**Background**

We are a wholesaler of pocket-money toys. We sell to discount chains and museum shops, which reopen the price every year. They ask for a small solar-powered ant that a child sets down in the sun and watches creep away. It competes with sweets and stickers at the till, so it is a cheap product and must stay simple to assemble.

**Goals**

- It looks like a black ant, with a slim waist, six legs, feelers and toothed jaws. No fasteners show.
- It runs on sunlight alone, with nothing to switch, charge or replace.
- It starts by itself under a clear sun 30 degrees or more above the horizon.
- In full sun it creeps head first at 5 mm/s or more on a smooth, level table.
- Thin limbs bend in a child's hand or in the packet and do not snap.

**Constraints**

- Volume: 200,000 a year.
- Packing pocket: 105 mm long, 90 mm wide and 32 mm high, legs and feelers included.
- Mass: 12 g at most.
- Nominal electrical rating: 0.5 V and 25 mW in full sun.
- Handling: with the abdomen held, the ant takes a finger's 5 N on the crown of its head without lasting damage.
- Use: dry, on window sills and garden tables. It need not be watertight.
- Safety: for children of six and over, to EN 71. Brittle and electrical parts stay out of reach of fingers. Small parts do not work loose from the toy's own movement or come out at a tug.
- There is no repair: a faulty toy is replaced. Faults in the electrical parts should therefore show before the toy is closed.

## Design

**What 25 milliwatts can move**

The toy may weigh 12 g, or 0.12 N, and has 25 mW. Geared walking legs would need a reducer, cranks and six bearings, all with friction that so small a motor must overcome at the start. That is also too many pieces for a till toy. I shake the body instead: a motor with off-centre weights makes it hop, and feet that slant rearward turn each hop into a small step. The only moving part is the rotor.

The load cases are the start in weak sun, the hop in full sun, and 5 N on the head with the abdomen held.

**One cell, because current starts the motor**

A solar cell is a current source, and motor torque follows current. The cell measures 16.5 x 11.5 mm, or 1.9 cm². At about 34 mA/cm² it gives 65 mA in full sun, and I count on 55 mA behind a clear cover.

The motor is a coreless 0610 type with 6 ohm and 0.45 mN m/A. Starting takes about 0.010 mN m, of which 0.004 lifts the weights. That needs 22 mA. With the sun 30 degrees high, a level cell gives about half its current, 27 mA.

Two half-size cells in series would double the voltage but halve the current, to 14 mA in that light, and the motor would stand still. They would also break the 0.5 V rating. One cell it is, wired straight to the motor. Shade is the switch.

**Weights that shake forward, not sideways**

Each end of the shaft carries a half-round tungsten weight, 2.4 mm in radius and 1.3 mm long. Together they have 0.4 g mm of unbalance. At 6,500 rpm (681 rad/s) that gives 0.4e-6 x 681² = 0.19 N, twice the weight of a 9.4 g ant and still above that of a 12 g one.

At that speed the motor needs 33 mA x 6 ohm = 0.20 V plus 0.31 V of back-EMF, so about 0.5 V. It delivers 0.015 mN m, and the cell's 55 mA would allow 0.025. The two bushes inside the motor are the only bearings.

A lengthwise shaft would fit the body more easily, but it shakes the ant from side to side. I lay the shaft across, so that the force stays in the plane of symmetry. A single weight at one end would twist the body at every turn; two weights in line cancel that.

**Ten pegs do the walking, and the legs only look like it**

Could the six legs carry the ant? A polypropylene leg 1.7 mm thick and 50 mm long has a stiffness of 3 x 1300 x 0.41 / 50³ = 0.013 N/mm. Six of them under 9.4 g bounce at about 14 Hz. The motor shakes at 108 Hz, so such legs would isolate the body from the table.

Ten short ABS pegs therefore stand on the floor, six under the abdomen and four under the head. They are 2.1 mm thick and curve rearward on an 11 mm radius to 32 degrees. The decorative feet hang about 3 mm or more clear of the table.

**An abdomen sized around the motor**

The thorax is 10.4 mm wide outside, too narrow for the cell. The abdomen holds both cell and motor. The lower outer corner of a weight lies 6.7 mm out and 6.4 mm down, 9.3 mm from the body's axis. An inner radius of 9.8 mm leaves 0.5 mm of air. With a 1.7 mm wall the abdomen is 23 mm across.

A cell flush with the outside would save a cover, but it is brittle and fingers would reach it. The upper half is therefore a clear polycarbonate dome. Two cemented pins hold it. On the bowl they would be black and show through the dome, so they stand on the dome and go 1.5 mm into the bowl at the tail and 3.5 mm at the waist. The bowl's front ledge is 4.6 mm wide, which leaves 1.4 mm on each side of the 1.8 mm hole; a ledge of 2.4 mm would leave only 0.3 mm. The cell is bought as a potted panel, 17.2 x 13.7 x 1.2 mm, with two solder pads on its back.

A black tray carries the panel on top and the motor underneath. This makes one unit that can be wired and tried before the ant is closed. The motor is glued between rigid saddles, since a soft mount would swallow the shaking.

**A slim waist in one piece**

Separate head, thorax and abdomen mouldings would put a joint at the slimmest, most bent place. I mould bowl, waist, lower thorax, lower head and pegs as one ABS belly. One ABS back closes head and thorax.

The waist is weakest where it meets the thorax, with a radius of 1.85 mm and a section modulus of 4.97 mm³. Under 5 N on the crown, 26 mm ahead, it sees 5 x 26 / 4.97 = 26 MPa, against about 40 MPa at yield. There the thorax splits into two shells, so a keel runs 7.4 mm on from the waist and is cemented into the back.

**Thin limbs in softer plastics**

ABS limbs of 0.8 mm could snap in a child's hand. The six legs are one polypropylene moulding on a common spine; single legs would mean 1.2 million pieces a year to place. The two jaws likewise share a bridge. Polypropylene hardly takes cement, so both pieces are pressed onto pins and clamped between the shells. The two nylon feelers have oblong stems, which can't turn, and are heat-staked inside the back.

**Tools for 200,000 a year**

All eight plastic pieces are injection moulded.

- **Belly:** this is the demanding tool. Curved pegs can't leave a plain two-plate mould, so slides form their hollow backs, and each peg has a narrow flat for release. The bowl's front ledge, 4.6 mm wide, is solid below its hole, so the first mouldings must show whether the outside sinks there; if it does, the ledge must be slimmer.
- **Dome:** a polished tool, gated at the rim away from the cell's window. The block that carries the front pin is solid and 4.6 mm wide, and the post at the tail is solid and 3.4 mm thick, against a wall of 1.7 mm, so the first mouldings must show whether they sink or trap voids; if so, both must be slimmer.
- **Legs:** the parting follows the centre line of each leg. The sprue stands in the spine's eye and is drilled out with it.
- **Back, jaws, feelers and tray:** plain two-plate tools.

**Wired on the bench, closed for good**

1. Tape the panel into the tray and glue the motor below it.
2. Solder the two leads to the pads through the tray's window, red on plus, because polarity sets the direction of travel. Try the unit under a lamp.
3. Glue the unit into the bowl and cement the dome on.
4. Press legs and jaws onto their pins.
5. Stake the feelers into the loose back, then cement the back on.

Both ends of each lead are fast to the tray, so they need no slack. A guard rib keeps them away from the weight. Nothing opens again.

**Check against the brief**

- **Appearance:** met. The two pins that hold the dome are of its own clear plastic and end in the black bowl; the other pins and the stakes are hidden.
- **Sunlight alone:** met.
- **Start at 30 degrees:** to be tested. On paper there are 27 mA against 22 mA.
- **Head first at 5 mm/s:** to be tested. I estimate 9 to 24 mm/s in full sun, depending on friction. Proper hopping needs about half the full current. In weaker light the ant only shuffles and may drift backward.
- **Limbs bend:** to be tested. Soft legs may keep a bend from the packet.
- **Size:** met, about 92 x 79 x 28 mm in a pocket of 105 x 90 x 32 mm.
- **Mass:** met, about 9.4 g of the 12 g allowed.
- **Rating:** met as a nominal figure. The motor takes 33 mA x 0.5 V = 17 mW, within the 25 mW.
- **5 N on the crown:** to be tested. At room temperature the waist holds by calculation, at 26 MPa against 40. The joint behind it relies on good cement; without any, it bears only about 5 N. Pressing on the jaws instead has a longer lever and could bend the waist for good. I have to ask the buyer whether it must stand that too; if so, the waist must be thicker at the thorax.
- **Safety:** cell and wiring are enclosed. EN 71, the tug on small parts and their hold under the motor's shaking are to be tested. Before release, the dome's cemented joint must pass a tug test too.
- **Faults found before closing:** met by the lamp test.
- **Sills and garden tables:** not shown. Black ABS weakens as it warms, so its temperature in full sun, and the strength of waist and joints at that heat, have to be worked out before release.
- **Volume and low cost:** suited to moulding, not costed. The belly's slides and the tungsten weights are the items to watch.

The slender head pegs are a further weak spot. I estimate that one yields at about 2.5 N sideways. They are slim for the look of the head, but this stays open: they must become thicker, unless the buyer, whom I have yet to ask, names a side load that they can take.

design.py (build123d, millimetres) builds the pieces and their assembly, and ends with product, the parts list, where each made piece names the folder of its shop programs. Its other words: bodies: what moves as one, the first standing still; joins: how the copies of a body hold; joints: a tree, each at 0 in the pose drawn; cables: drawn only; order: each copy with the way it comes from, and how far; show: about six seconds of the product at work; set: formed after fitting; limbs: a latch, tab or flap that bends as part of its piece; yearly: how many are made in a year; spec: the ratings, loads, sizes and flows of such a product; drives: what moves each axis.

FILE: design.py
"""Solar ant: one silicon cell under the clear abdomen feeds a vibration motor below it, and ten curved pegs turn its shaking into a forward creep."""
import functools
import math

from build123d import *


# Body pieces share one frame: x from the tail's tip to the head, z = 0 on the seam between the upper and lower shells.
SEAM_HEIGHT = 17.3  # above the floor, at the tail
LEAN = 2.0  # the body stands nose down
DRAFT, RIB_DRAFT = 1.0, 0.6
PLAY = 0.15  # on each side of a trapped piece; mouldings scatter by 0.1
PIN_ROOM = 0.6  # for cement past a pin's end
GLUE_GAP = 0.2  # on the diameter of cemented seats
PRESS = 0.05  # by which the eyes of legs and mandibles are tight on their pins
LEAD_IN, CORNER_R, ROOT_R = 0.3, 0.5, 0.35

# Abdomen: an egg turned about x, (x, radius)
EGG = [(0, 0.6), (1, 2.4), (3, 5.0), (6, 7.7), (10, 9.9), (14, 11.1), (19, 11.5), (22.8, 11.0), (25.7, 9.6), (27.9, 7.0), (29.2, 4.1), (29.6, 2.0)]
EGG_R = max(r for _, r in EGG)
EGG_WALL = 1.7
LIP_WIDTH, LIP_HEIGHT, REBATE_R = 0.6, 0.5, 0.25  # locates the dome
# The dome's pins; they reach POST_PIN_H and BLOCK_PIN_H under the seam
POST_X, POST_D, POST_PIN_D, POST_PIN_H = 3.4, 3.4, 1.3, 2.5
BLOCK_X, BLOCK_WIDTH, BLOCK_PIN_X, BLOCK_PIN_D, BLOCK_PIN_H = 24.8, 4.6, 26.5, 1.6, 4.5
PIN_ROOT_R = 0.15

# Waist: a collar and two knobs turned about x, (x, radius)
COLLAR_X, COLLAR_R = 28.6, 2.6
WAIST = [(30.9, COLLAR_R), (31.5, 3.35), (32.6, 3.8), (33.6, 3.3), (34.2, 2.4), (35.1, 2.05), (36.1, 2.35), (37.1, 2.55), (38.3, 2.25), (39.6, 1.9), (41, 1.85)]
WAIST_END = WAIST[-1][0]
KNOB_CORES, KNOB_CORE_TOP = [(32.5, 1.8), (37.1, 1.2)], 0.4  # (x, diameter): the knobs are cored from below, the necks stay solid
# The waist runs on under the back as a keel with a flared root, (x, half width, height)
KEEL_T, KEEL_FOOT, KEEL_END = 1.2, -1.2, 48.4
KEEL = [(WAIST_END, 1.25, 1.6), (41.3, 1.05, 1.55), (42.9, KEEL_T / 2, 2.2), (45.2, KEEL_T / 2, 3.4), (46.6, KEEL_T / 2, 3.4), (KEEL_END, KEEL_T / 2, 1.8)]
HOOD = [(29.0, 4.3), (30.2, 3.5)]  # (x, radius): dome and bowl flare out round the collar

# Thorax: (x, half width, height over the seam, depth under it)
THORAX = [(WAIST_END, 2.1, 2.25, 2.0), (43, 2.3, 3.3, 2.1), (45.2, 3.0, 5.0, 2.2), (47.5, 3.8, 6.1, 2.3), (50, 4.6, 6.5, 2.4), (52.5, 5.1, 6.2, 2.5),
          (55, 5.2, 5.3, 2.6), (57.3, 4.6, 4.3, 2.5), (59.5, 3.5, 3.3, 2.2), (61.7, 2.5, 2.6, 1.9), (64, 2.2, 2.4, 1.8)]
THORAX_ROOM = slice(2, 9)  # the rows that are hollow
GROOVES = [(48.0, 15, 0.2), (54.2, 10, 0.06)]  # x at the seam, slant, share of the arch left plain at each end
BELLY_GROOVE = (46.8, 5, 0.1)
GROOVE_D, GROOVE_DEPTH = 0.8, 0.2
WALL = 1.4  # head and thorax

# Head: half of its outline on the seam, (x, y)
HEAD = [(62.1, 0), (62.0, 3.4), (62.4, 6.6), (64, 8.6), (66.5, 9.2), (69.5, 8.8), (72.5, 7.5), (75.4, 5.5), (77.6, 2.9), (78.4, 0)]
CROWN_X, CROWN_HEIGHT = 66.6, 6.8
CHIN_X, CHIN_DEPTH = 69.0, 3.7
EYE_AT, EYE_R, EYE_RISE = (67.9, 6.2), 2.8, 0.45
SNOUT_AT, SNOUT_R, SNOUT_RISE = (75.5, 0), 3.6, 0.25
NECK_BLEND_R = 0.7
SEAM_WIDTH, SEAM_DEPTH = 0.25, 0.3  # the shadow line round the head
SHELL_PIN_D, SHELL_PIN_H, SHELL_BOSS_D = 1.6, 4.0, 3.6
THORAX_PIN_X, HEAD_PIN_X = 51.5, 67.0
THORAX_SOCKET_TOP, HEAD_SOCKET_TOP, JAW_SOCKET_TOP = 4.8, 5.2, 3.5  # cored up to the wall against sink

# Pegs: a straight shank, then an arc to the rear
PEG_D, PEG_BEND_R, PEG_START, PEG_END = 2.1, 11.0, 1.5, 32.0
PEG_ROOT_R = 0.6
PEG_FLAT, PEG_FLAT_DRAFT = 0.33, 0.6  # a narrow flat on the inner side lets the curved peg leave the mould
PEG_ROWS = [(9.1, 6.2, 3, 5.3, -7.0), (64.9, 6.7, 2, 3.9, -2.0)]  # x of the last tip, pitch, count, y, z of the root

# Legs of the left side: (x, y, z, thickness, length over which the corner is rounded), from the spine to the foot.
SPINE_T = 1.3
HIP_Z = SPINE_T / 2
LEGS = {
    "front": [(49.5, 0.3, HIP_Z, 1.1, 0), (51.8, 6.1, HIP_Z, 1.25, 1.0), (54.9, 10.7, 2.5, 2.1, 4), (60.0, 14.8, 6.8, 1.45, 1.8), (66.6, 18.4, 0.2, 1.7, 4),
              (72.1, 21.7, -5.6, 1.05, 0.5), (72.9, 22.2, -6.4, 1.25, 0.4), (73.6, 22.8, -7.1, 0.9, 0.5), (77.3, 26.0, -10.6, 0.85, 4.4), (80.6, 30.0, -11.2, 0.8, 0)],
    "middle": [(46.3, 1.1, HIP_Z, 1.1, 0), (44.9, 4.4, HIP_Z, 1.25, 1.0), (39.5, 11.6, 1.5, 2.1, 5), (34.0, 20.5, 6.4, 1.45, 2.0), (25.0, 24.2, -0.8, 1.7, 5),
               (18.9, 26.7, -6.0, 1.05, 0.5), (17.9, 27.1, -6.8, 1.25, 0.4), (17.1, 27.7, -7.4, 0.9, 0.5), (12.3, 33.0, -12.5, 0.85, 6), (6.8, 39.0, -12.0, 0.8, 0)],
    "hind": [(43.8, 1.15, HIP_Z, 1.1, 0), (42.0, 3.1, HIP_Z, 1.25, 1.0), (34.1, 9.5, 1.9, 2.1, 6), (26.0, 18.8, 5.5, 1.45, 2.2), (17.6, 20.3, -1.4, 1.8, 5),
             (11.9, 21.3, -6.3, 1.05, 0.5), (10.9, 21.5, -7.1, 1.25, 0.4), (10.0, 22.0, -7.7, 0.9, 0.5), (2.2, 25.5, -13.3, 0.85, 7), (-5.3, 30.2, -13.5, 0.8, 0)],
}
SPINE_FROM, SPINE_WIDTH, SPINE_EYE_D = 43.1, 3.1, 3.8  # a fork that straddles the keel, and an eye for the pin
HIP_NOTCH, HIP_MOUTH = 1.5, 1.8
FORK_ROOM_FROM, FORK_ROOM_WIDTH = 42.3, 2.8  # ends the wall between keel and hind hips on a land

# Mandibles, about their own middle plane: (x, y, z, width, rounding, thickness)
JAW_T = 1.0
JAW_PIN_X, JAW_PIN_D, JAW_PIN_H, JAW_EYE_D, JAW_BOSS_D, JAW_BAR = 74.2, 1.2, 2.2, 3.2, 3.2, 1.6
JAW = [(JAW_PIN_X, 2.9, 0, 1.1, 0, 0.94), (76.7, 4.5, 0, 1.2, 0.3, JAW_T), (79.2, 4.3, 0, 2.7, 1.4, 1.6), (81.6, 3.1, 0, 2.1, 1.2, 1.3), (82.9, 1.9, 0, 0.6, 0, 0.6)]
JAW_NOTCH = 1.6
TEETH_FROM, TEETH_TO, TEETH, TOOTH_GAP, TOOTH_TURN = (79.2, 2.95), (82.0, 1.95), 5, 0.5, 25

# Antennae, about the root: the stem points down, the feeler along x
FEELER_AT, FEELER_SEAT_Z, FEELER_SPREAD = (72.6, 3.1), 3.7, 20
FEELER = [(0, 0, 0.1, 1.1, 0), (0, 0, 1.6, 1.05, 1.1), (5.3, 0, 1.9, 0.85, 3.9), (11.0, 0, -2.4, 0.75, 3.1), (13.3, 0, -7.6, 0.7, 0.5), (13.9, 0, -9.0, 0.45, 0)]
STEM, STEM_L, STEM_PLAY, STEM_BOSS_D, STEM_WEB = (1.3, 1.1), 2.4, 0.05, 3.2, 1.4  # the stem is oblong, so that it can't turn
STAKE_D, STAKE_H = 2.2, 0.6  # the head that a hot punch forms inside the back
FEELER_COLLAR, FEELER_COLLAR_H, FEELER_CORNER_R = (1.8, 1.6), 0.4, 0.25
FEELER_SEATS = [Pos(FEELER_AT[0], side * FEELER_AT[1], FEELER_SEAT_Z) * Rot(0, 0, side * FEELER_SPREAD) for side in (1, -1)]

# Tray: it bears the solar panel above and the motor below; the floor of the panel's seat is z = 0
TRAY_T, TRAY_RIM, TRAY_FROM, TRAY_TO, TRAY_GAP = 1.0, 0.4, 4.5, 25.4, 0.2
RIM_BREAKS, RIM_BREAK = [(8.5, 7.5), (8.5, -7.5), (27.0, -7.5)], (7.0, 6.0)  # the rim stops where the panel's corners near the edge
TAPE = 0.1  # double-sided, under the panel; it takes up the tray's greater expansion
WINDOW = (4.2, 8.4)  # for the soldering iron, under the panel's pads

# Solar panel, bought: one cell on a black carrier board, under clear resin
CELL_X, CELL_L, CELL_W, CELL_T = 16.0, 16.5, 11.5, 0.2
FINGERS, FINGER_PITCH, FINGER_W, FINGER_H, FINGER_MARGIN = 8, 1.4, 0.12, 0.04, 0.4
BUSBAR_W, RIBBON_X, RIBBON_W, RIBBON_T = 1.3, 23.2, 1.0, 0.1
RIBBON_STEP, RIBBON_FOOT = 0.3, 0.9  # past the cell's edge it steps down to the carrier
CARRIER_T, CARRIER_MARGIN, CARRIER_LEDGE, CARRIER_KEY, RESIN_H = 0.6, 0.35, 1.5, 3.0, 0.6  # ledge: for the ribbon's foot; key: the cut corner
PAD_X, PAD_Y, PAD, PAD_T = 10.5, 1.5, 1.8, 0.04  # on the carrier's back
PANEL_Z = TAPE + CARRIER_T  # the carrier's face
CELL_Z = PAD_T + CELL_T  # the cell's face, over the carrier's

# Motor: coreless, size 0610, across the body, with a half-round tungsten weight on each end of its shaft
MOTOR_D, MOTOR_L, CAP_L, SHAFT_D, SHAFT_PLAY = 6.0, 10.0, 1.2, 0.8, 0.04
MOTOR_X, MOTOR_Z = 18.5, -TRAY_T - MOTOR_D / 2  # its middle
NOSE_D, NOSE_L, CAN_EDGE_R, CAP_SEAM = 2.2, 0.25, 0.4, 0.15
WEIGHT_R, WEIGHT_L, WEIGHT_HUB_R, WEIGHT_GAP = 2.4, 1.3, 0.8, 0.15
TERMINAL_PITCH, TERMINAL_D, TERMINAL_L = 1.4, 0.8, 0.8
LEAD_D, LEAD_Y, LEAD_SLOT = 0.5, (CAP_L - MOTOR_L) / 2, TERMINAL_D + 2 * PLAY
SADDLE_L, SADDLE_T, GUARD_L = 10.4, 1.1, 1.9
SADDLE_Y, GUARD_Y = -LEAD_Y - (LEAD_SLOT + SADDLE_T) / 2, LEAD_Y - (LEAD_SLOT + SADDLE_T) / 2

BOTTOM = (Align.CENTER, Align.CENTER, Align.MIN)
TOP = (Align.CENTER, Align.CENTER, Align.MAX)


def inset(curve, by, count):
    """Points along a curve that runs clockwise in the XY plane, moved inward."""
    return [curve @ (k / count) + (curve % (k / count)).cross(Vector(0, 0, 1)) * by for k in range(count + 1)]


def egg_points(under):
    """The abdomen's profile, so far under its skin."""
    if not under:
        return [Vector(p) for p in EGG]
    return [p for p in inset(Edge.make_spline(egg_points(0)), under, 24) if p.Y > 0.4]


def egg_plan(under=0.0, half=False):
    """The abdomen's outline on the seam."""
    left = egg_points(under)
    right = [Vector(p.X, 0 if half else -p.Y) for p in left]
    far = Edge.make_line(right[0], right[-1]) if half else Edge.make_spline(right)
    return Face(Wire([Edge.make_line(left[0], right[0]), far, Edge.make_line(right[-1], left[-1]), Edge.make_spline(left)]))


@functools.cache
def egg(side, under=0.0, turn=180):
    """The abdomen above (side 1) or below (-1) the seam, through so many degrees."""
    return Solid.revolve(egg_plan(under, half=True).rotate(Axis.X, side * 90 - turn / 2), turn, Axis.X)


@functools.cache
def thorax(side, under=0.0):
    """Half of the thorax: a loft through ovals, as high on both sides of the seam as the given side is, cut at the seam."""
    sections = []
    for x, half, height, depth in THORAX[THORAX_ROOM] if under else THORAX:
        high = (height if side > 0 else depth) - under
        turns = [k * math.pi / 8 for k in range(16)]
        sections.append(Wire([Edge.make_spline([Vector(x, (half - under) * math.sin(t), -side * high * math.cos(t)) for t in turns],
                                               periodic=True, parameters=list(range(17)))]))
    return Solid.make_loft(sections).split(Plane.XY, Keep.TOP if side > 0 else Keep.BOTTOM)


def head_points(under):
    """The head's outline on the seam, so far under its skin."""
    return inset(Edge.make_spline([Vector(p) for p in HEAD] + [Vector(x, -y) for x, y in HEAD[-2:0:-1]], periodic=True), under, 36)[:-1]


@functools.cache
def head(side, under=0.0):
    """Half of the head: its outline shrinks level by level to the crown or the chin."""
    points = head_points(under)
    pole, high = (Vector(CROWN_X, 0), CROWN_HEIGHT - under) if side > 0 else (Vector(CHIN_X, 0), under - CHIN_DEPTH)
    levels = [Wire([Edge.make_spline([pole + (p - pole) * math.cos(t) + Vector(0, 0, high * math.sin(t)) for p in points], periodic=True, parameters=list(range(37)))])
              for t in (math.radians(11 * k) for k in range(9))]
    return Solid.make_loft(levels)


@functools.cache
def forebody(side):
    """Thorax and head on one side of the seam, blended at the neck."""
    with BuildPart() as part:
        add(thorax(side))
        add(head(side))
        fillet(part.edges(Select.NEW).filter_by(lambda edge: abs(edge.center().Z) > SEAM_WIDTH), NECK_BLEND_R)
    return part.part


def head_seam():
    """The step in the upper head's rim, which shows as a dark line; it stops at the neck."""
    with BuildPart() as part:
        with BuildSketch():
            for under, mode in ((-SEAM_DEPTH, Mode.ADD), (SEAM_DEPTH, Mode.SUBTRACT)):
                add(Face(Wire([Edge.make_spline(head_points(under), periodic=True, parameters=list(range(37)))])), mode=mode)
            with Locations(HEAD[0]):
                Rectangle(2 * WALL, 2 * HEAD[1][1], mode=Mode.SUBTRACT)
        extrude(amount=SEAM_WIDTH, dir=(0, 0, 1))
    return part.part


def swelling(x, y, radius, rise):
    """A ball sunk into the upper head, so that a low cap of it stands out."""
    point, normal = max(head(1).find_intersection_points(Axis((x, y, 0), (0, 0, 1))), key=lambda hit: hit[0].Z)
    return Solid.make_sphere(radius, Plane(point - normal * (radius - rise), z_dir=normal), angle1=40)


def course(stations):
    """The straights and bends of a limb in turn, each as a list of (point, direction, width, thickness)."""
    rows = [(*s[:4], s[5] if len(s) > 5 else s[3]) for s in stations]
    mix = lambda a, b, t: tuple(u + (v - u) * t for u, v in zip(a, b))
    spot = lambda a, b, t: (Vector(mix(a, b, t)[:3]), (Vector(b[:3]) - Vector(a[:3])).normalized(), *mix(a, b, t)[3:])
    stretches, start = [], rows[0]
    for before, corner, after, station in zip(rows, rows[1:], rows[2:], stations[1:]):
        a, b = (mix(corner, end, station[4] / math.dist(corner[:3], end[:3])) for end in (before, after))
        stretches.append([spot(start, a, 0), spot(start, a, 1)])
        stretches.append([spot(mix(a, corner, k / 6), mix(corner, b, k / 6), k / 6) for k in range(7)])
        start = b
    return [*stretches, [spot(start, rows[-1], 0), spot(start, rows[-1], 1)]]


def strand(stretches, up=(0, 0, 1)):
    """A limb lofted through round or oval sections along its course."""
    def oval(point, way, width, thick):
        across = way.cross(Vector(up)).normalized()
        ring = [point + across * (width / 2 * math.sin(k * math.pi / 4)) + across.cross(way) * (thick / 2 * math.cos(k * math.pi / 4)) for k in range(8)]
        return Wire([Edge.make_spline(ring, periodic=True, parameters=list(range(9)))])

    skin = [face for stretch in stretches for face in Shell.make_loft([oval(*spot) for spot in stretch]).faces()]
    return Solid(Shell([Face(oval(*stretches[0][0])), *skin, Face(oval(*stretches[-1][-1]))])).fix()


def groove(side, x, slant, plain):
    """The cutter of one cross groove of the thorax; it runs out toward the flanks."""
    plane = Plane(origin=(x, 0, 0), x_dir=(0, 1, 0), z_dir=Vector(1, 0, 0).rotate(Axis.Y, slant))
    arch = max(thorax(side).split(plane).faces().filter_by(plane)[0].edges(), key=lambda e: e.length)
    line = []
    for k in range(13):
        u = plain + (1 - 2 * plain) * k / 12
        out = (arch % u).cross(plane.z_dir)
        out *= math.copysign(1, out.dot(arch @ u - plane.origin))
        line.append((arch @ u + out * (GROOVE_D / 2 - GROOVE_DEPTH + 1.4 * GROOVE_DEPTH * abs(k / 6 - 1) ** 6), arch % u, GROOVE_D, GROOVE_D))
    return strand([line], up=plane.z_dir)


def peg_lines():
    """For each peg of the left side: root, start of the bend, centre of the bend, and centre of the round tip, which stands on the floor."""
    spoke = lambda angle: Vector(PEG_BEND_R, 0, 0).rotate(Axis.Y, angle)
    lean, lines = math.radians(LEAN), []
    for last, pitch, count, y, root_z in PEG_ROWS:
        for x in (last + k * pitch for k in range(count)):
            tip = Vector(x, y, (PEG_D / 2 - SEAM_HEIGHT + x * math.sin(lean)) / math.cos(lean))
            centre = tip - spoke(PEG_END)
            bend = centre + spoke(PEG_START)
            lines.append((bend + Vector(math.tan(math.radians(PEG_START)), 0, 1) * (root_z - bend.Z), bend, centre, tip))
    return lines


def peg(root, bend, centre, tip):
    with BuildPart() as part:
        with BuildSketch(Plane(bend, x_dir=(0, -1, 0), z_dir=root - bend)) as round_:
            Circle(PEG_D / 2)
        extrude(round_.sketch, (root - bend).length)
        revolve(round_.sketch, Axis(centre, (0, 1, 0)), PEG_END - PEG_START)
        add(Solid.make_sphere(PEG_D / 2, Plane(tip, x_dir=(0, -1, 0), z_dir=Vector(0, 0, -1).rotate(Axis.Y, PEG_END)), angle1=0))
        split(bisect_by=Plane(tip - Vector(0, PEG_D / 2 - PEG_FLAT, 0), z_dir=Vector(0, 1, 0).rotate(Axis.X, PEG_FLAT_DRAFT)))
    return part.part


def boss(x, y, d, z_end, z_root, within):
    """A drafted round boss from its free end into the shell's wall."""
    with BuildPart() as part:
        with BuildSketch(Plane((x, y, z_end), z_dir=(0, 0, z_root - z_end))):
            Circle(d / 2)
        extrude(amount=abs(z_root - z_end), taper=-DRAFT)
        add(within, mode=Mode.INTERSECT)
    return part.part


def pin(x, d, z0, z1):
    """A locating pin with a lead-in."""
    with BuildPart() as part:
        with Locations((x, 0, z0)):
            Cylinder(d / 2, z1 - z0, align=BOTTOM)
        chamfer(part.edges().sort_by(Axis.Z)[-1], LEAD_IN)
    return part.part


def socket(x, d, z0, z1):
    """The blind hole that takes a pin, with a countersunk mouth."""
    r = (d + GLUE_GAP) / 2
    with BuildPart() as part:
        with BuildSketch(Plane.XZ):
            Polygon((0, z0), (r + LEAD_IN / 2, z0), (r, z0 + LEAD_IN), (r, z1 + LEAD_IN), (0, z1 + LEAD_IN), align=None)
        revolve(axis=Axis.Z)
    return part.part.translate((x, 0, 0))


def track(stations, width):
    """Slots on both sides along the first stretch of a limb."""
    (x0, y0), (x1, y1) = stations[0][:2], stations[1][:2]
    with BuildSketch() as slots:
        for side in (1, -1):
            SlotCenterPoint((x1, side * y1), (x0, side * y0), width)
    return slots.sketch


def spine_plan(grow=0.0):
    with BuildSketch() as plan:
        with Locations(((SPINE_FROM + THORAX_PIN_X) / 2, 0)):
            RectangleRounded(THORAX_PIN_X - SPINE_FROM + 2 * grow, SPINE_WIDTH + 2 * grow, CORNER_R)
        with Locations((THORAX_PIN_X, 0)):
            Circle(SPINE_EYE_D / 2 + grow)
    return plan.sketch


def bridge_plan(grow=0.0):
    with BuildSketch() as plan:
        with Locations((JAW_PIN_X, 0)):
            SlotCenterToCenter(2 * JAW[0][1], JAW_BAR + 2 * grow, rotation=90)
            Circle(JAW_EYE_D / 2 + grow)
    return plan.sketch


def oblong(size, grow=0.0):
    """The section of an antenna's stem or collar."""
    with BuildSketch() as plan:
        RectangleRounded(size[0] + 2 * grow, size[1] + 2 * grow, FEELER_CORNER_R + grow)
    return plan.sketch


def stem_web(seat):
    """The rib that ties an antenna's boss to that of the mandibles."""
    reach = Vector(seat.position.X - JAW_PIN_X, seat.position.Y)
    with BuildPart() as part:
        with BuildSketch(Plane(Vector(JAW_PIN_X, 0, FEELER_SEAT_Z - STEM_L) + reach / 2, x_dir=reach, z_dir=(0, 0, 1))):
            Rectangle(reach.length, STEM_WEB)
        extrude(amount=CROWN_HEIGHT, taper=-RIB_DRAFT)
        add(head(1, WALL / 2), mode=Mode.INTERSECT)
    return part.part


def arch(half, height, foot_half, foot):
    """A section with a round top, whose flanks spread toward its foot."""
    with BuildSketch() as section:
        with BuildLine():
            Polyline((-half, height - half), (-foot_half, foot), (foot_half, foot), (half, height - half))
            ThreePointArc((half, height - half), (0, height), (-half, height - half))
        make_face()
    return section.sketch


def hip_notches():
    """The room of the legs' spine in the back, and the arches by which the legs leave it; their mouths flare, to find the hips."""
    with BuildPart() as part:
        with BuildSketch():
            add(spine_plan(PLAY))
            with Locations((FORK_ROOM_FROM, 0)):
                Rectangle(KEEL_END - FORK_ROOM_FROM, FORK_ROOM_WIDTH, align=(Align.MIN, Align.CENTER))
        extrude(amount=SPINE_T + PLAY)
        for leg in LEGS.values():
            for side in (1, -1):
                root, hip = (Vector(x, side * y) for x, y, *_ in leg[:2])
                with BuildSketch(Plane(root, x_dir=Vector(0, 0, 1).cross(hip - root), z_dir=hip - root).offset(-CORNER_R)):
                    add(arch(HIP_NOTCH / 2, HIP_Z + HIP_NOTCH / 2, HIP_MOUTH / 2, 0))
                extrude(amount=(hip - root).length + HIP_MOUTH)
    return part.part


def jaw_notches():
    """The room of the mandibles' bridge in the belly, and the notches by which the jaws leave it."""
    with BuildPart() as part:
        with BuildSketch():
            add([bridge_plan(PLAY), track(JAW, JAW_NOTCH)])
        extrude(amount=-JAW_T)
    return part.part


def keel(grow=0.0):
    """It carries the waist's bending past the cross seam, and is cemented into the back by its crest and flanks."""
    with BuildPart() as part:
        for x, half, height in KEEL:
            with BuildSketch(Plane.YZ.offset(x)):
                add(arch(half + grow, height + grow, half + grow + (height - KEEL_FOOT) * math.tan(math.radians(RIB_DRAFT)), KEEL_FOOT))
        loft(ruled=True)
    return part.part


def hood(side):
    """Half of the flare between the abdomen and the waist's collar."""
    with BuildPart() as part:
        with BuildSketch():
            Polygon(*[(x, side * r) for x, r in HOOD], *[(x, side * COLLAR_R / 2) for x, _ in HOOD[::-1]], align=None)
        revolve(axis=Axis.X, revolution_arc=180)
    return part.part


def collar_arch():
    """The dome's arch over the waist's collar."""
    return Solid.make_cylinder(COLLAR_R + PLAY, 3, Plane((COLLAR_X - PLAY, 0, 0), x_dir=(0, 0, -1), z_dir=(1, 0, 0)))


def rebate():
    """The step in the dome's rim that takes the bowl's lip; its corner is round, since polycarbonate cracks from notches."""
    with BuildPart() as part:
        extrude(egg_plan(EGG_WALL - LIP_WIDTH - PLAY), LIP_HEIGHT + PLAY, dir=(0, 0, 1))
        fillet(part.edges().group_by(Axis.Z)[-1], REBATE_R)
        extrude(egg_plan(EGG_WALL + 2 * PLAY), LIP_HEIGHT + PLAY, dir=(0, 0, 1), mode=Mode.SUBTRACT)
    return part.part


def saddles(side, height):
    """Two ribs with half-round seats for the motor's can, above (side 1) or below (-1) its axis; the two pairs meet and close round it."""
    r = (MOTOR_D + GLUE_GAP) / 2
    with BuildPart() as part:
        with BuildSketch(Plane((MOTOR_X, 0, MOTOR_Z), x_dir=(1, 0, 0), z_dir=(0, 0, side))):
            with GridLocations(0, 2 * SADDLE_Y, 1, 2):
                Rectangle(SADDLE_L, SADDLE_T)
        extrude(amount=height, taper=-RIB_DRAFT)
        with BuildSketch(Plane((MOTOR_X, 0, MOTOR_Z), x_dir=(1, 0, 0), z_dir=(0, -side, 0))):
            Circle(r)
            Polygon((-r - LEAD_IN, 0), (r + LEAD_IN, 0), (r - LEAD_IN, 4 * LEAD_IN), (LEAD_IN - r, 4 * LEAD_IN), align=None)
        extrude(amount=MOTOR_L, both=True, mode=Mode.SUBTRACT)
    return part.part


def dome_seats(side, z):
    """The round post at the tail and the block at the waist, from their face at z into the shell."""
    with BuildPart() as part:
        with BuildSketch(Plane((0, 0, z), x_dir=(1, 0, 0), z_dir=(0, 0, side))):
            with Locations((POST_X, 0)):
                Circle(POST_D / 2)
            with Locations((BLOCK_X, 0)):
                RectangleRounded(WAIST[0][0] - BLOCK_X, BLOCK_WIDTH, CORNER_R, align=(Align.MIN, Align.CENTER))
        extrude(amount=EGG_R, taper=-DRAFT)
        add(egg(side, EGG_WALL / 2, 360), mode=Mode.INTERSECT)
    return part.part


@functools.cache
def make_belly():
    """The lower shell in one: bowl, waist, lower thorax, lower head and the ten pegs."""
    with BuildPart() as belly:
        add(egg(-1))
        extrude(egg_plan(EGG_WALL - LIP_WIDTH), LIP_HEIGHT, dir=(0, 0, 1))
        with BuildSketch(Plane.XZ):
            with BuildLine():
                Polyline(WAIST[0], (COLLAR_X, COLLAR_R), (COLLAR_X, 0), (WAIST_END, 0), WAIST[-1])
                Spline(*WAIST)
            make_face()
        revolve(axis=Axis.X)
        add([forebody(-1), hood(-1)])
        for line in peg_lines():
            left = peg(*line)
            add([left, left.mirror(Plane.XZ)])
            fillet(belly.edges(Select.NEW), PEG_ROOT_R)
        add([egg(-1, EGG_WALL, 360), thorax(-1, WALL), head(-1, WALL)], mode=Mode.SUBTRACT)
        add(keel())
        add(groove(-1, *BELLY_GROOVE), mode=Mode.SUBTRACT)
        with BuildSketch(Plane((0, 0, KNOB_CORE_TOP), x_dir=(1, 0, 0), z_dir=(0, 0, -1))):
            for x, d in KNOB_CORES:
                with Locations((x, 0)):
                    Circle(d / 2)
        extrude(amount=2 * COLLAR_R, taper=-DRAFT, mode=Mode.SUBTRACT)

        # Lower half of the motor's cradle
        add(saddles(-1, EGG_R) & egg(-1, EGG_WALL / 2))
        fillet(belly.edges(Select.NEW), ROOT_R)
        # Ledges for the tray, with the holes for the dome's pins
        add(dome_seats(-1, -TRAY_T))
        add([socket(POST_X, POST_PIN_D, TRAY_T, POST_PIN_H).mirror(Plane.XY),
             socket(BLOCK_PIN_X, BLOCK_PIN_D, TRAY_T, BLOCK_PIN_H + PIN_ROOM).mirror(Plane.XY)], mode=Mode.SUBTRACT)
        # Pins for the back, the legs and the mandibles
        add([boss(THORAX_PIN_X, 0, SHELL_BOSS_D, 0, -CHIN_DEPTH, thorax(-1, WALL / 2)), boss(HEAD_PIN_X, 0, SHELL_BOSS_D, 0, -CHIN_DEPTH, head(-1, WALL / 2)),
             boss(JAW_PIN_X, 0, JAW_BOSS_D, -JAW_T, -CHIN_DEPTH, head(-1, WALL / 2))])
        fillet(belly.edges(Select.NEW), ROOT_R)
        add(jaw_notches(), mode=Mode.SUBTRACT)
        add([pin(THORAX_PIN_X, SHELL_PIN_D, 0, SHELL_PIN_H), pin(HEAD_PIN_X, SHELL_PIN_D, 0, SHELL_PIN_H), pin(JAW_PIN_X, JAW_PIN_D, -JAW_T, JAW_PIN_H)])
        # The collar's foot runs into the lip, so that the mould needs no fin of steel between them
        with BuildSketch(Plane.YZ.offset(COLLAR_X)):
            Circle(COLLAR_R)
            Rectangle(2 * EGG_R, LIP_HEIGHT, align=(Align.CENTER, Align.MIN), mode=Mode.INTERSECT)
        extrude(amount=-LIP_WIDTH)
    return belly.part


@functools.cache
def make_back():
    """The upper shell of thorax and head; it clamps the legs and the mandibles."""
    with BuildPart() as back:
        add(forebody(1))
        add(head_seam(), mode=Mode.SUBTRACT)
        add([swelling(EYE_AT[0], side * EYE_AT[1], EYE_R, EYE_RISE) for side in (1, -1)])
        add(swelling(*SNOUT_AT, SNOUT_R, SNOUT_RISE))
        add([groove(1, *g) for g in GROOVES], mode=Mode.SUBTRACT)
        add([thorax(1, WALL), head(1, WALL)], mode=Mode.SUBTRACT)
        add([hip_notches(), keel(GLUE_GAP / 2)], mode=Mode.SUBTRACT)
        # Bosses for the belly's pins; the rear one bears on the legs' eye and the front one on that of the mandibles
        add([boss(THORAX_PIN_X, 0, SHELL_BOSS_D, SPINE_T, CROWN_HEIGHT, thorax(1, WALL / 2)),
             boss(HEAD_PIN_X, 0, SHELL_BOSS_D, PLAY, CROWN_HEIGHT, head(1, WALL / 2)), boss(JAW_PIN_X, 0, JAW_BOSS_D, 0, CROWN_HEIGHT, head(1, WALL / 2))])
        fillet(back.edges(Select.NEW), ROOT_R)
        # Seats of the antennae
        for seat in FEELER_SEATS:
            add(boss(seat.position.X, seat.position.Y, STEM_BOSS_D, FEELER_SEAT_Z - STEM_L, CROWN_HEIGHT, head(1, WALL / 2)))
            add(stem_web(seat))
            extrude(seat * oblong(FEELER_COLLAR, 2 * STEM_PLAY), STEM_L, mode=Mode.SUBTRACT)
            extrude(seat * oblong(STEM, STEM_PLAY), -STEM_L, mode=Mode.SUBTRACT)
        add([socket(THORAX_PIN_X, SHELL_PIN_D, SPINE_T, THORAX_SOCKET_TOP), socket(HEAD_PIN_X, SHELL_PIN_D, PLAY, HEAD_SOCKET_TOP),
             socket(JAW_PIN_X, JAW_PIN_D, 0, JAW_SOCKET_TOP)], mode=Mode.SUBTRACT)
    return back.part


@functools.cache
def make_dome():
    """The clear upper half of the abdomen."""
    seat = TRAY_RIM + PLAY
    with BuildPart() as dome:
        add([egg(1), hood(1)])
        add(egg(1, EGG_WALL, 360), mode=Mode.SUBTRACT)
        add(dome_seats(1, seat))
        fillet(dome.edges(Select.NEW).filter_by(lambda edge: edge.center().Z > seat + PLAY), ROOT_R)
        # The pins are on this side because black ones on the bowl would show through
        add([pin(POST_X, POST_PIN_D, -seat - LEAD_IN, POST_PIN_H).mirror(Plane.XY), pin(BLOCK_PIN_X, BLOCK_PIN_D, -seat - LEAD_IN, BLOCK_PIN_H).mirror(Plane.XY)])
        fillet(dome.edges(Select.NEW), PIN_ROOT_R)
        add(rebate(), mode=Mode.SUBTRACT)
        add(collar_arch(), mode=Mode.SUBTRACT)
    return dome.part


@functools.cache
def make_legs(drilled=True):
    """Six springy legs on one spine. The eye is pressed onto the belly's pin, and the fork is clocked by the keel."""
    with BuildPart() as legs:
        with BuildSketch():
            add(spine_plan())
            with Locations((KEEL_END + PLAY, 0)):
                RectangleRounded(KEEL_END - WAIST_END, KEEL_T + GLUE_GAP, PLAY, align=(Align.MAX, Align.CENTER), mode=Mode.SUBTRACT)
        extrude(amount=SPINE_T)
        for stations in LEGS.values():
            left = strand(course(stations))
            add([left, left.mirror(Plane.XZ)])
        if drilled:
            with Locations((THORAX_PIN_X, 0)):
                Hole((SHELL_PIN_D - PRESS) / 2)
    return legs.part


@functools.cache
def make_mandibles():
    """Two toothed jaws on one bridge, whose eye is pressed onto the belly's pin and clamped between two bosses."""
    first, last = Vector(TEETH_FROM), Vector(TEETH_TO)
    with BuildPart() as jaw:
        add(strand(course(JAW)))
        with BuildSketch():
            with Locations(*[first + (last - first) * (k / (TEETH - 1)) for k in range(TEETH)]):
                Rectangle(TOOTH_GAP, TOOTH_GAP, rotation=TOOTH_TURN)
        extrude(amount=JAW_T, both=True, mode=Mode.SUBTRACT)
    with BuildPart() as mandibles:
        extrude(bridge_plan(), JAW_T / 2, both=True)
        add([jaw.part, jaw.part.mirror(Plane.XZ)])
        with Locations((JAW_PIN_X, 0)):
            Hole((JAW_PIN_D - PRESS) / 2)
    return mandibles.part


@functools.cache
def make_antenna(staked=True):
    """A drooping feeler; its stem goes into the head as far as its collar, and is staked hot from inside."""
    with BuildPart() as antenna:
        if staked:
            extrude(oblong(STEM), -STEM_L)
            with Locations((0, 0, -STEM_L)):
                Cylinder(STAKE_D / 2, STAKE_H, align=TOP)
        else:
            extrude(oblong(STEM), -STEM_L - math.pi / 4 * STAKE_D ** 2 * STAKE_H / oblong(STEM).area)
            chamfer(antenna.edges().group_by(Axis.Z)[0], LEAD_IN / 2)
        extrude(oblong(FEELER_COLLAR), FEELER_COLLAR_H)
        add(strand(course(FEELER), up=(0, 1, 0)))
    return antenna.part


def carrier_plan(grow=0.0):
    """The solar panel's outline; one corner is cut, so that it goes into its seat one way only."""
    rear, front, side = CELL_X - CELL_L / 2 - CARRIER_MARGIN, CELL_X + CELL_L / 2 + CARRIER_MARGIN, CELL_W / 2 + CARRIER_MARGIN
    with BuildSketch() as plan:
        Polygon((rear, side), (rear, -side), (rear + CARRIER_KEY, -side - CARRIER_LEDGE), (front, -side - CARRIER_LEDGE), (front, side), align=None)
        fillet(plan.vertices(), CORNER_R)
        if grow:
            offset(amount=grow)
    return plan.sketch


def make_tray():
    """The dark floor of the dome: it joins solar panel and motor into one unit, which is wired before it goes into the bowl"""
    with BuildPart() as tray:
        with BuildSketch(Plane.XY.offset(TRAY_RIM)):
            add(egg_plan(EGG_WALL + TRAY_GAP))
            with Locations(((TRAY_FROM + TRAY_TO) / 2, 0)):
                Rectangle(TRAY_TO - TRAY_FROM, 2 * EGG_R, mode=Mode.INTERSECT)
        extrude(amount=TRAY_RIM + TRAY_T, dir=(0, 0, -1))
        with BuildSketch():
            add(carrier_plan(PLAY))
            with Locations(*RIM_BREAKS):
                Rectangle(*RIM_BREAK)
        extrude(amount=TRAY_RIM, mode=Mode.SUBTRACT)
        with BuildSketch():
            with Locations((PAD_X, 0)):
                RectangleRounded(*WINDOW, 2 * CORNER_R)
        extrude(amount=-TRAY_T, mode=Mode.SUBTRACT)
        add(saddles(1, MOTOR_D / 2))
        with BuildSketch(Plane.XY.offset(MOTOR_Z)):
            with Locations((MOTOR_X - (SADDLE_L - GUARD_L) / 2, GUARD_Y)):
                Rectangle(GUARD_L, SADDLE_T)
        extrude(amount=MOTOR_D / 2, taper=-RIB_DRAFT)
    return tray.part


def make_carrier():
    """The panel's board, face on z = 0. Plus: the land under the cell. Minus: the land under the ribbon's foot. Each goes through to a tinned pad on the back."""
    with BuildPart() as carrier:
        extrude(carrier_plan(), -CARRIER_T)
        with Locations((CELL_X, 0)):
            Box(CELL_L - 2 * FINGER_MARGIN, CELL_W - 2 * FINGER_MARGIN, PAD_T, align=BOTTOM)
        with Locations((RIBBON_X, -CELL_W / 2 - 2 * RIBBON_STEP)):
            Box(BUSBAR_W, RIBBON_FOOT + PLAY, PAD_T, align=(Align.CENTER, Align.MAX, Align.MIN))
        with Locations((PAD_X, PAD_Y, -CARRIER_T), (PAD_X, -PAD_Y, -CARRIER_T)):
            Box(PAD, PAD, PAD_T, align=TOP)
    return carrier.part


def make_cell():
    """A cut of monocrystalline cell, face on z = 0. Minus: silver fingers that run into a silver busbar. Plus: its silvered back, which conductive glue bonds to the carrier."""
    rear, front = FINGER_MARGIN - CELL_L / 2, RIBBON_X - CELL_X
    with BuildPart() as cell:
        Box(CELL_L, CELL_W, CELL_T, align=TOP)
        with BuildSketch():
            with Locations(((rear + front) / 2, 0)):
                with GridLocations(0, FINGER_PITCH, 1, FINGERS):
                    Rectangle(front - rear, FINGER_W)
            with Locations((front, 0)):
                Rectangle(BUSBAR_W, CELL_W - FINGER_MARGIN)
        extrude(amount=FINGER_H)
    return cell.part


def make_ribbon():
    """Tinned tabbing ribbon, soldered along the whole busbar; it clears the cell's edge and steps down to the carrier, whose face is z = 0."""
    high, knee = CELL_Z + FINGER_H, -CELL_W / 2 - RIBBON_STEP
    underside = [((CELL_W - FINGER_MARGIN) / 2, high), (knee, high), (knee - RIBBON_STEP, PAD_T), (knee - RIBBON_STEP - RIBBON_FOOT, PAD_T)]
    with BuildPart() as ribbon:
        with BuildSketch(Plane.YZ):
            Polygon(*underside[::-1], *[(y, z + RIBBON_T) for y, z in underside], align=None)
        extrude(amount=RIBBON_W / 2, both=True)
    return ribbon.part


def make_resin():
    """The panel's clear potting, over cell and ribbon."""
    with BuildPart() as resin:
        extrude(carrier_plan(), RESIN_H)
        fillet(resin.edges().group_by(Axis.Z)[-1], LEAD_IN)
        add([make_carrier(), Pos(CELL_X, 0, CELL_Z) * make_cell(), Pos(RIBBON_X, 0, 0) * make_ribbon()], mode=Mode.SUBTRACT)
    return resin.part


def make_motor():
    """Can, end cap with its two terminals, and a bush at each end; z runs along the shaft."""
    with BuildPart() as motor:
        Cylinder(MOTOR_D / 2, MOTOR_L)
        fillet(motor.edges().sort_by(Axis.Z)[-1], CAN_EDGE_R)
        with BuildSketch(Plane.XY.offset(CAP_L - MOTOR_L / 2)):
            Circle(MOTOR_D)
            Circle(MOTOR_D / 2 - CAP_SEAM, mode=Mode.SUBTRACT)
        extrude(amount=CAP_SEAM, mode=Mode.SUBTRACT)
        Cylinder(NOSE_D / 2, MOTOR_L + 2 * NOSE_L)
        with BuildSketch(Plane.XZ):
            with Locations((TERMINAL_PITCH / 2, LEAD_Y), (-TERMINAL_PITCH / 2, LEAD_Y)):
                Circle(TERMINAL_D / 2)
        extrude(amount=-MOTOR_D / 2 - TERMINAL_L)
        Hole((SHAFT_D + SHAFT_PLAY) / 2)
    return motor.part


def make_rotor():
    """The motor's shaft with the two weights that its maker stakes on, in line."""
    inner = MOTOR_L / 2 + NOSE_L + WEIGHT_GAP
    with BuildPart() as rotor:
        with BuildSketch(Plane.XY.offset(inner), Plane.XY.offset(-inner - WEIGHT_L)):
            Circle(WEIGHT_R)
            Rectangle(WEIGHT_R, 2 * WEIGHT_R, align=(Align.MAX, Align.CENTER), mode=Mode.SUBTRACT)
            Circle(WEIGHT_HUB_R)
        extrude(amount=WEIGHT_L)
        Cylinder(SHAFT_D / 2, 2 * (inner + WEIGHT_L + PLAY))
    return rotor.part

STANCE = Pos(0, 0, SEAM_HEIGHT) * Rot(0, LEAN, 0)
FEELER_PLACES = [STANCE * seat for seat in FEELER_SEATS]
PANEL_PLACE = STANCE * Pos(0, 0, PANEL_Z)
MOTOR_PLACE = STANCE * Plane((MOTOR_X, 0, MOTOR_Z), x_dir=(0, 0, -1), z_dir=(0, 1, 0)).location

if __name__ == "__main__":
    assembly = Compound(children=[
        STANCE * make_belly(),  # Belly-1
        STANCE * make_back(),  # Back-1
        STANCE * make_dome(),  # Dome-1
        STANCE * make_legs(),  # Legs-1
        STANCE * Pos(0, 0, -JAW_T / 2) * make_mandibles(),  # Mandibles-1
        *[place * make_antenna() for place in FEELER_PLACES],  # Antenna
        STANCE * make_tray(),  # Cell tray-1
        PANEL_PLACE * make_carrier(),  # Cell carrier-1
        PANEL_PLACE * Pos(CELL_X, 0, CELL_Z) * make_cell(),  # Solar cell-1
        PANEL_PLACE * Pos(RIBBON_X, 0, 0) * make_ribbon(),  # Bus ribbon-1
        PANEL_PLACE * make_resin(),  # Cell resin-1
        MOTOR_PLACE * make_motor(),  # Motor-1
        MOTOR_PLACE * make_rotor(),  # Motor rotor-1
    ])


def at(x, y, z):
    """A point of the body's frame, as the ant stands."""
    return [round(v, 3) for v in (STANCE * Pos(x, y, z)).position]


def way(x, y, z):
    return [round(v, 5) for v in Vector(x, y, z).normalized().rotate(Axis.Y, LEAN)]


def lead(side, colour):
    """From the end cap rearward past the saddles, away from the weights, and up through the tray's window to its pad."""
    z = MOTOR_Z - side * TERMINAL_PITCH / 2
    points = [((MOTOR_X - MOTOR_D / 2 - TERMINAL_L, LEAD_Y, z), (-1, 0, 0)), ((MOTOR_X - SADDLE_L / 2, LEAD_Y, z), (-1, 0, 0)), ((PAD_X, side * PAD_Y, TAPE - PAD_T), (0, 0, 1))]
    return {"d": LEAD_D, "finish": f"{colour} plastic", "through": [["body", at(*p), way(*d)] for p, d in points]}


def trembling(name, copy, place, root, axis, corners):
    """A springy leg or antenna, which the shaking body sets swinging about its root."""
    hinge = Axis(root, axis).located(place)
    return {"name": name, "of": copy, "box": [list(map(min, *corners)), list(map(max, *corners))], "at": list(hinge.position), "axis": list(hinge.direction), "range": [-TREMBLE, TREMBLE]}


TREMBLE = 2.0
FRONT_ROOT, REAR_ROOT, FEELER_ROOT = (52.4, 7.0, 1.0), (42.3, 4.5, 0.8), (4.0, 0, 1.5)
SIDES = {"left": 1, "right": -1}
LIMBS = [
    *[trembling(f"{name} front leg", "Legs-1", STANCE, [x, s * y, z], [s, 0, 0], [(50, s * y, -13), (82, s * 32, 9)]) for name, s in SIDES.items() for x, y, z in [FRONT_ROOT]],
    *[trembling(f"{name} rear legs", "Legs-1", STANCE, [x, s * y, z], [s, 0, 0], [(-7, s * y, -15), (47, s * 41, 9)]) for name, s in SIDES.items() for x, y, z in [REAR_ROOT]],
    *[trembling(f"{name} antenna", f"Antenna-{k + 1}", FEELER_PLACES[k], FEELER_ROOT, [0, 1, 0], [(FEELER_ROOT[0], -1, -10), (15, 1, 3)]) for k, name in enumerate(SIDES)],
]
BEATS, BEAT_SECONDS = 16, 0.375
CELL_MA = 55  # under the dome, in full sun
MOTOR_K, MOTOR_MA = 0.00045, 33  # N m per A, and the running current
MOTOR = "coreless vibration motor 0610, NdFeB, 6 ohm, 0.45 mN m/A, 0.5 V 33 mA, starts at 22 mA, double shaft with two tungsten weights and two leads"
PANEL = "resin-potted mini solar panel 17.2 x 13.7 x 1.2, one monocrystalline cell, 0.5 V 65 mA, two solder pads on its back"
UP, DOWN = way(0, 0, 1), way(0, 0, -1)
product = {
    "name": "Solar ant",
    "yearly": 200000,
    "pieces": {
        "Belly": {"folder": "belly", "material": "ABS", "finish": "black plastic"},
        "Back": {"folder": "back", "material": "ABS", "finish": "black plastic"},
        "Dome": {"folder": "dome", "material": "PC", "finish": "clear"},
        "Legs": {"folder": "legs", "material": "PP", "finish": "black plastic"},
        "Mandibles": {"folder": "mandibles", "material": "PP", "finish": "black plastic"},
        "Antenna": {"folder": "antenna", "material": "PA6", "finish": "black plastic", "set": True},
        "Cell tray": {"folder": "cell_tray", "material": "ABS", "finish": "black plastic"},
        # The cell is dark blue from its nitride coat, and its fingers and busbar are silver
        "Solar cell": {"bought": PANEL, "material": "silicon", "finish": "#1b2140 plastic", "grams": 0.12},
        "Bus ribbon": {"bought": PANEL, "material": "copper", "finish": "tin", "grams": 0.01},
        "Cell carrier": {"bought": PANEL, "material": "FR4", "finish": "black plastic", "grams": 0.27},
        "Cell resin": {"bought": PANEL, "material": "epoxy", "finish": "clear", "grams": 0.1},
        "Motor": {"bought": MOTOR, "material": "steel", "finish": "nickel", "grams": 1.3},
        # Only the weights are tungsten; the grams include the steel shaft and the coil
        "Motor rotor": {"bought": MOTOR, "material": "tungsten alloy", "finish": "steel", "grams": 0.6},
    },
    "bodies": {"body": ["Belly-1"], "rotor": ["Motor rotor-1"]},
    "joins": [["Back-1", "Belly-1", "glue"], ["Dome-1", "Belly-1", "glue"], ["Motor-1", "Belly-1", "glue"], ["Cell tray-1", "Belly-1", "glue"],
              ["Legs-1", "Belly-1", "press"], ["Mandibles-1", "Belly-1", "press"], ["Antenna-1", "Back-1", "stake"], ["Antenna-2", "Back-1", "stake"],
              ["Motor-1", "Cell tray-1", "glue"], ["Cell carrier-1", "Cell tray-1", "glue"],
              # The panel comes joined from its maker
              ["Bus ribbon-1", "Solar cell-1", "solder"], ["Solar cell-1", "Cell carrier-1", "glue"], ["Cell resin-1", "Cell carrier-1", "glue"]],
    # With red on plus the shaft turns the positive way, like a wheel that rolls forward; the other way round the ant may back away.
    "joints": [{"name": "motor", "type": "hinge", "on": "body", "moves": "rotor", "at": at(MOTOR_X, 0, MOTOR_Z), "axis": way(0, 1, 0)}],
    "limbs": LIMBS,
    # Direct drive. Start: 0.010 mN m, of which 0.004 lift the weights, take 22 mA at 0.13 V: 40% of the cell's current, or a clear sun 24 degrees high.
    # Running: brushes, bushes and hopping take 0.015 mN m, or 33 mA, at 6,500 rpm and 0.31 + 0.20 V. Peak: the cell's 55 mA, at 0.33 V.
    # 0.4 g mm of unbalance then shake the body with 0.19 N, twice its weight, in its plane of symmetry, so that it hops head first.
    # Hopping sets in at about 5,500 rpm, on half the cell's current; in weaker light the ant only shuffles, and may drift back.
    "drives": [{"joint": "motor", "by": ["Motor-1", "Motor rotor-1"], "rated": round(MOTOR_K * MOTOR_MA / 1000, 6), "peak": MOTOR_K * CELL_MA / 1000, "speed": 39000, "brake": False}],
    # One rail: the solar cell, 0.5 V and at most 55 mA under the dome, so it needs no fuse. No driver, switch or sensor: shade stops the motor.
    # Plus: the cell's back, the carrier's left pad, red lead, motor. Minus: motor, blue lead, right pad, bus ribbon, the cell's busbar and fingers.
    # Both ends of each lead are fast to the tray, so it needs no slack or plug; a dab of glue on the pads keeps the shaking off the solder.
    "cables": [lead(1, "red"), lead(-1, "blue")],
    "order": [
        {"put": ["Belly-1"]},
        # The motor is glued into the tray's saddles; then its leads are soldered through the window, and the unit is tried under a lamp
        {"group": "drive", "steps": [
            {"put": ["Cell tray-1"]},
            {"put": ["Cell carrier-1", "Solar cell-1", "Bus ribbon-1", "Cell resin-1"], "from": UP, "travel": 5},
            {"put": ["Motor-1", "Motor rotor-1"], "from": DOWN, "travel": 10}]},
        {"put": ["@drive"], "from": UP, "travel": 15},
        {"put": ["Dome-1"], "from": UP, "travel": 10},
        {"put": ["Legs-1"], "from": UP, "travel": 30},
        {"put": ["Mandibles-1"], "from": UP, "travel": 8},
        {"group": "upper shell", "steps": [{"put": ["Back-1"]}, {"put": ["Antenna-1", "Antenna-2"], "from": UP, "travel": 18}]},
        {"put": ["@upper shell"], "from": UP, "travel": 15},
    ],
    "show": [{"move": {"motor": 180 * beat, **{limb["name"]: TREMBLE * (-1) ** (beat + k) * (beat < BEATS) for k, limb in enumerate(LIMBS)}}, "seconds": BEAT_SECONDS, "steady": True}
             for beat in range(1, BEATS + 1)],
    "spec": {"size": [90, 83, None], "grams": 9.4, "volts": 0.5, "watts": 0.025},
}
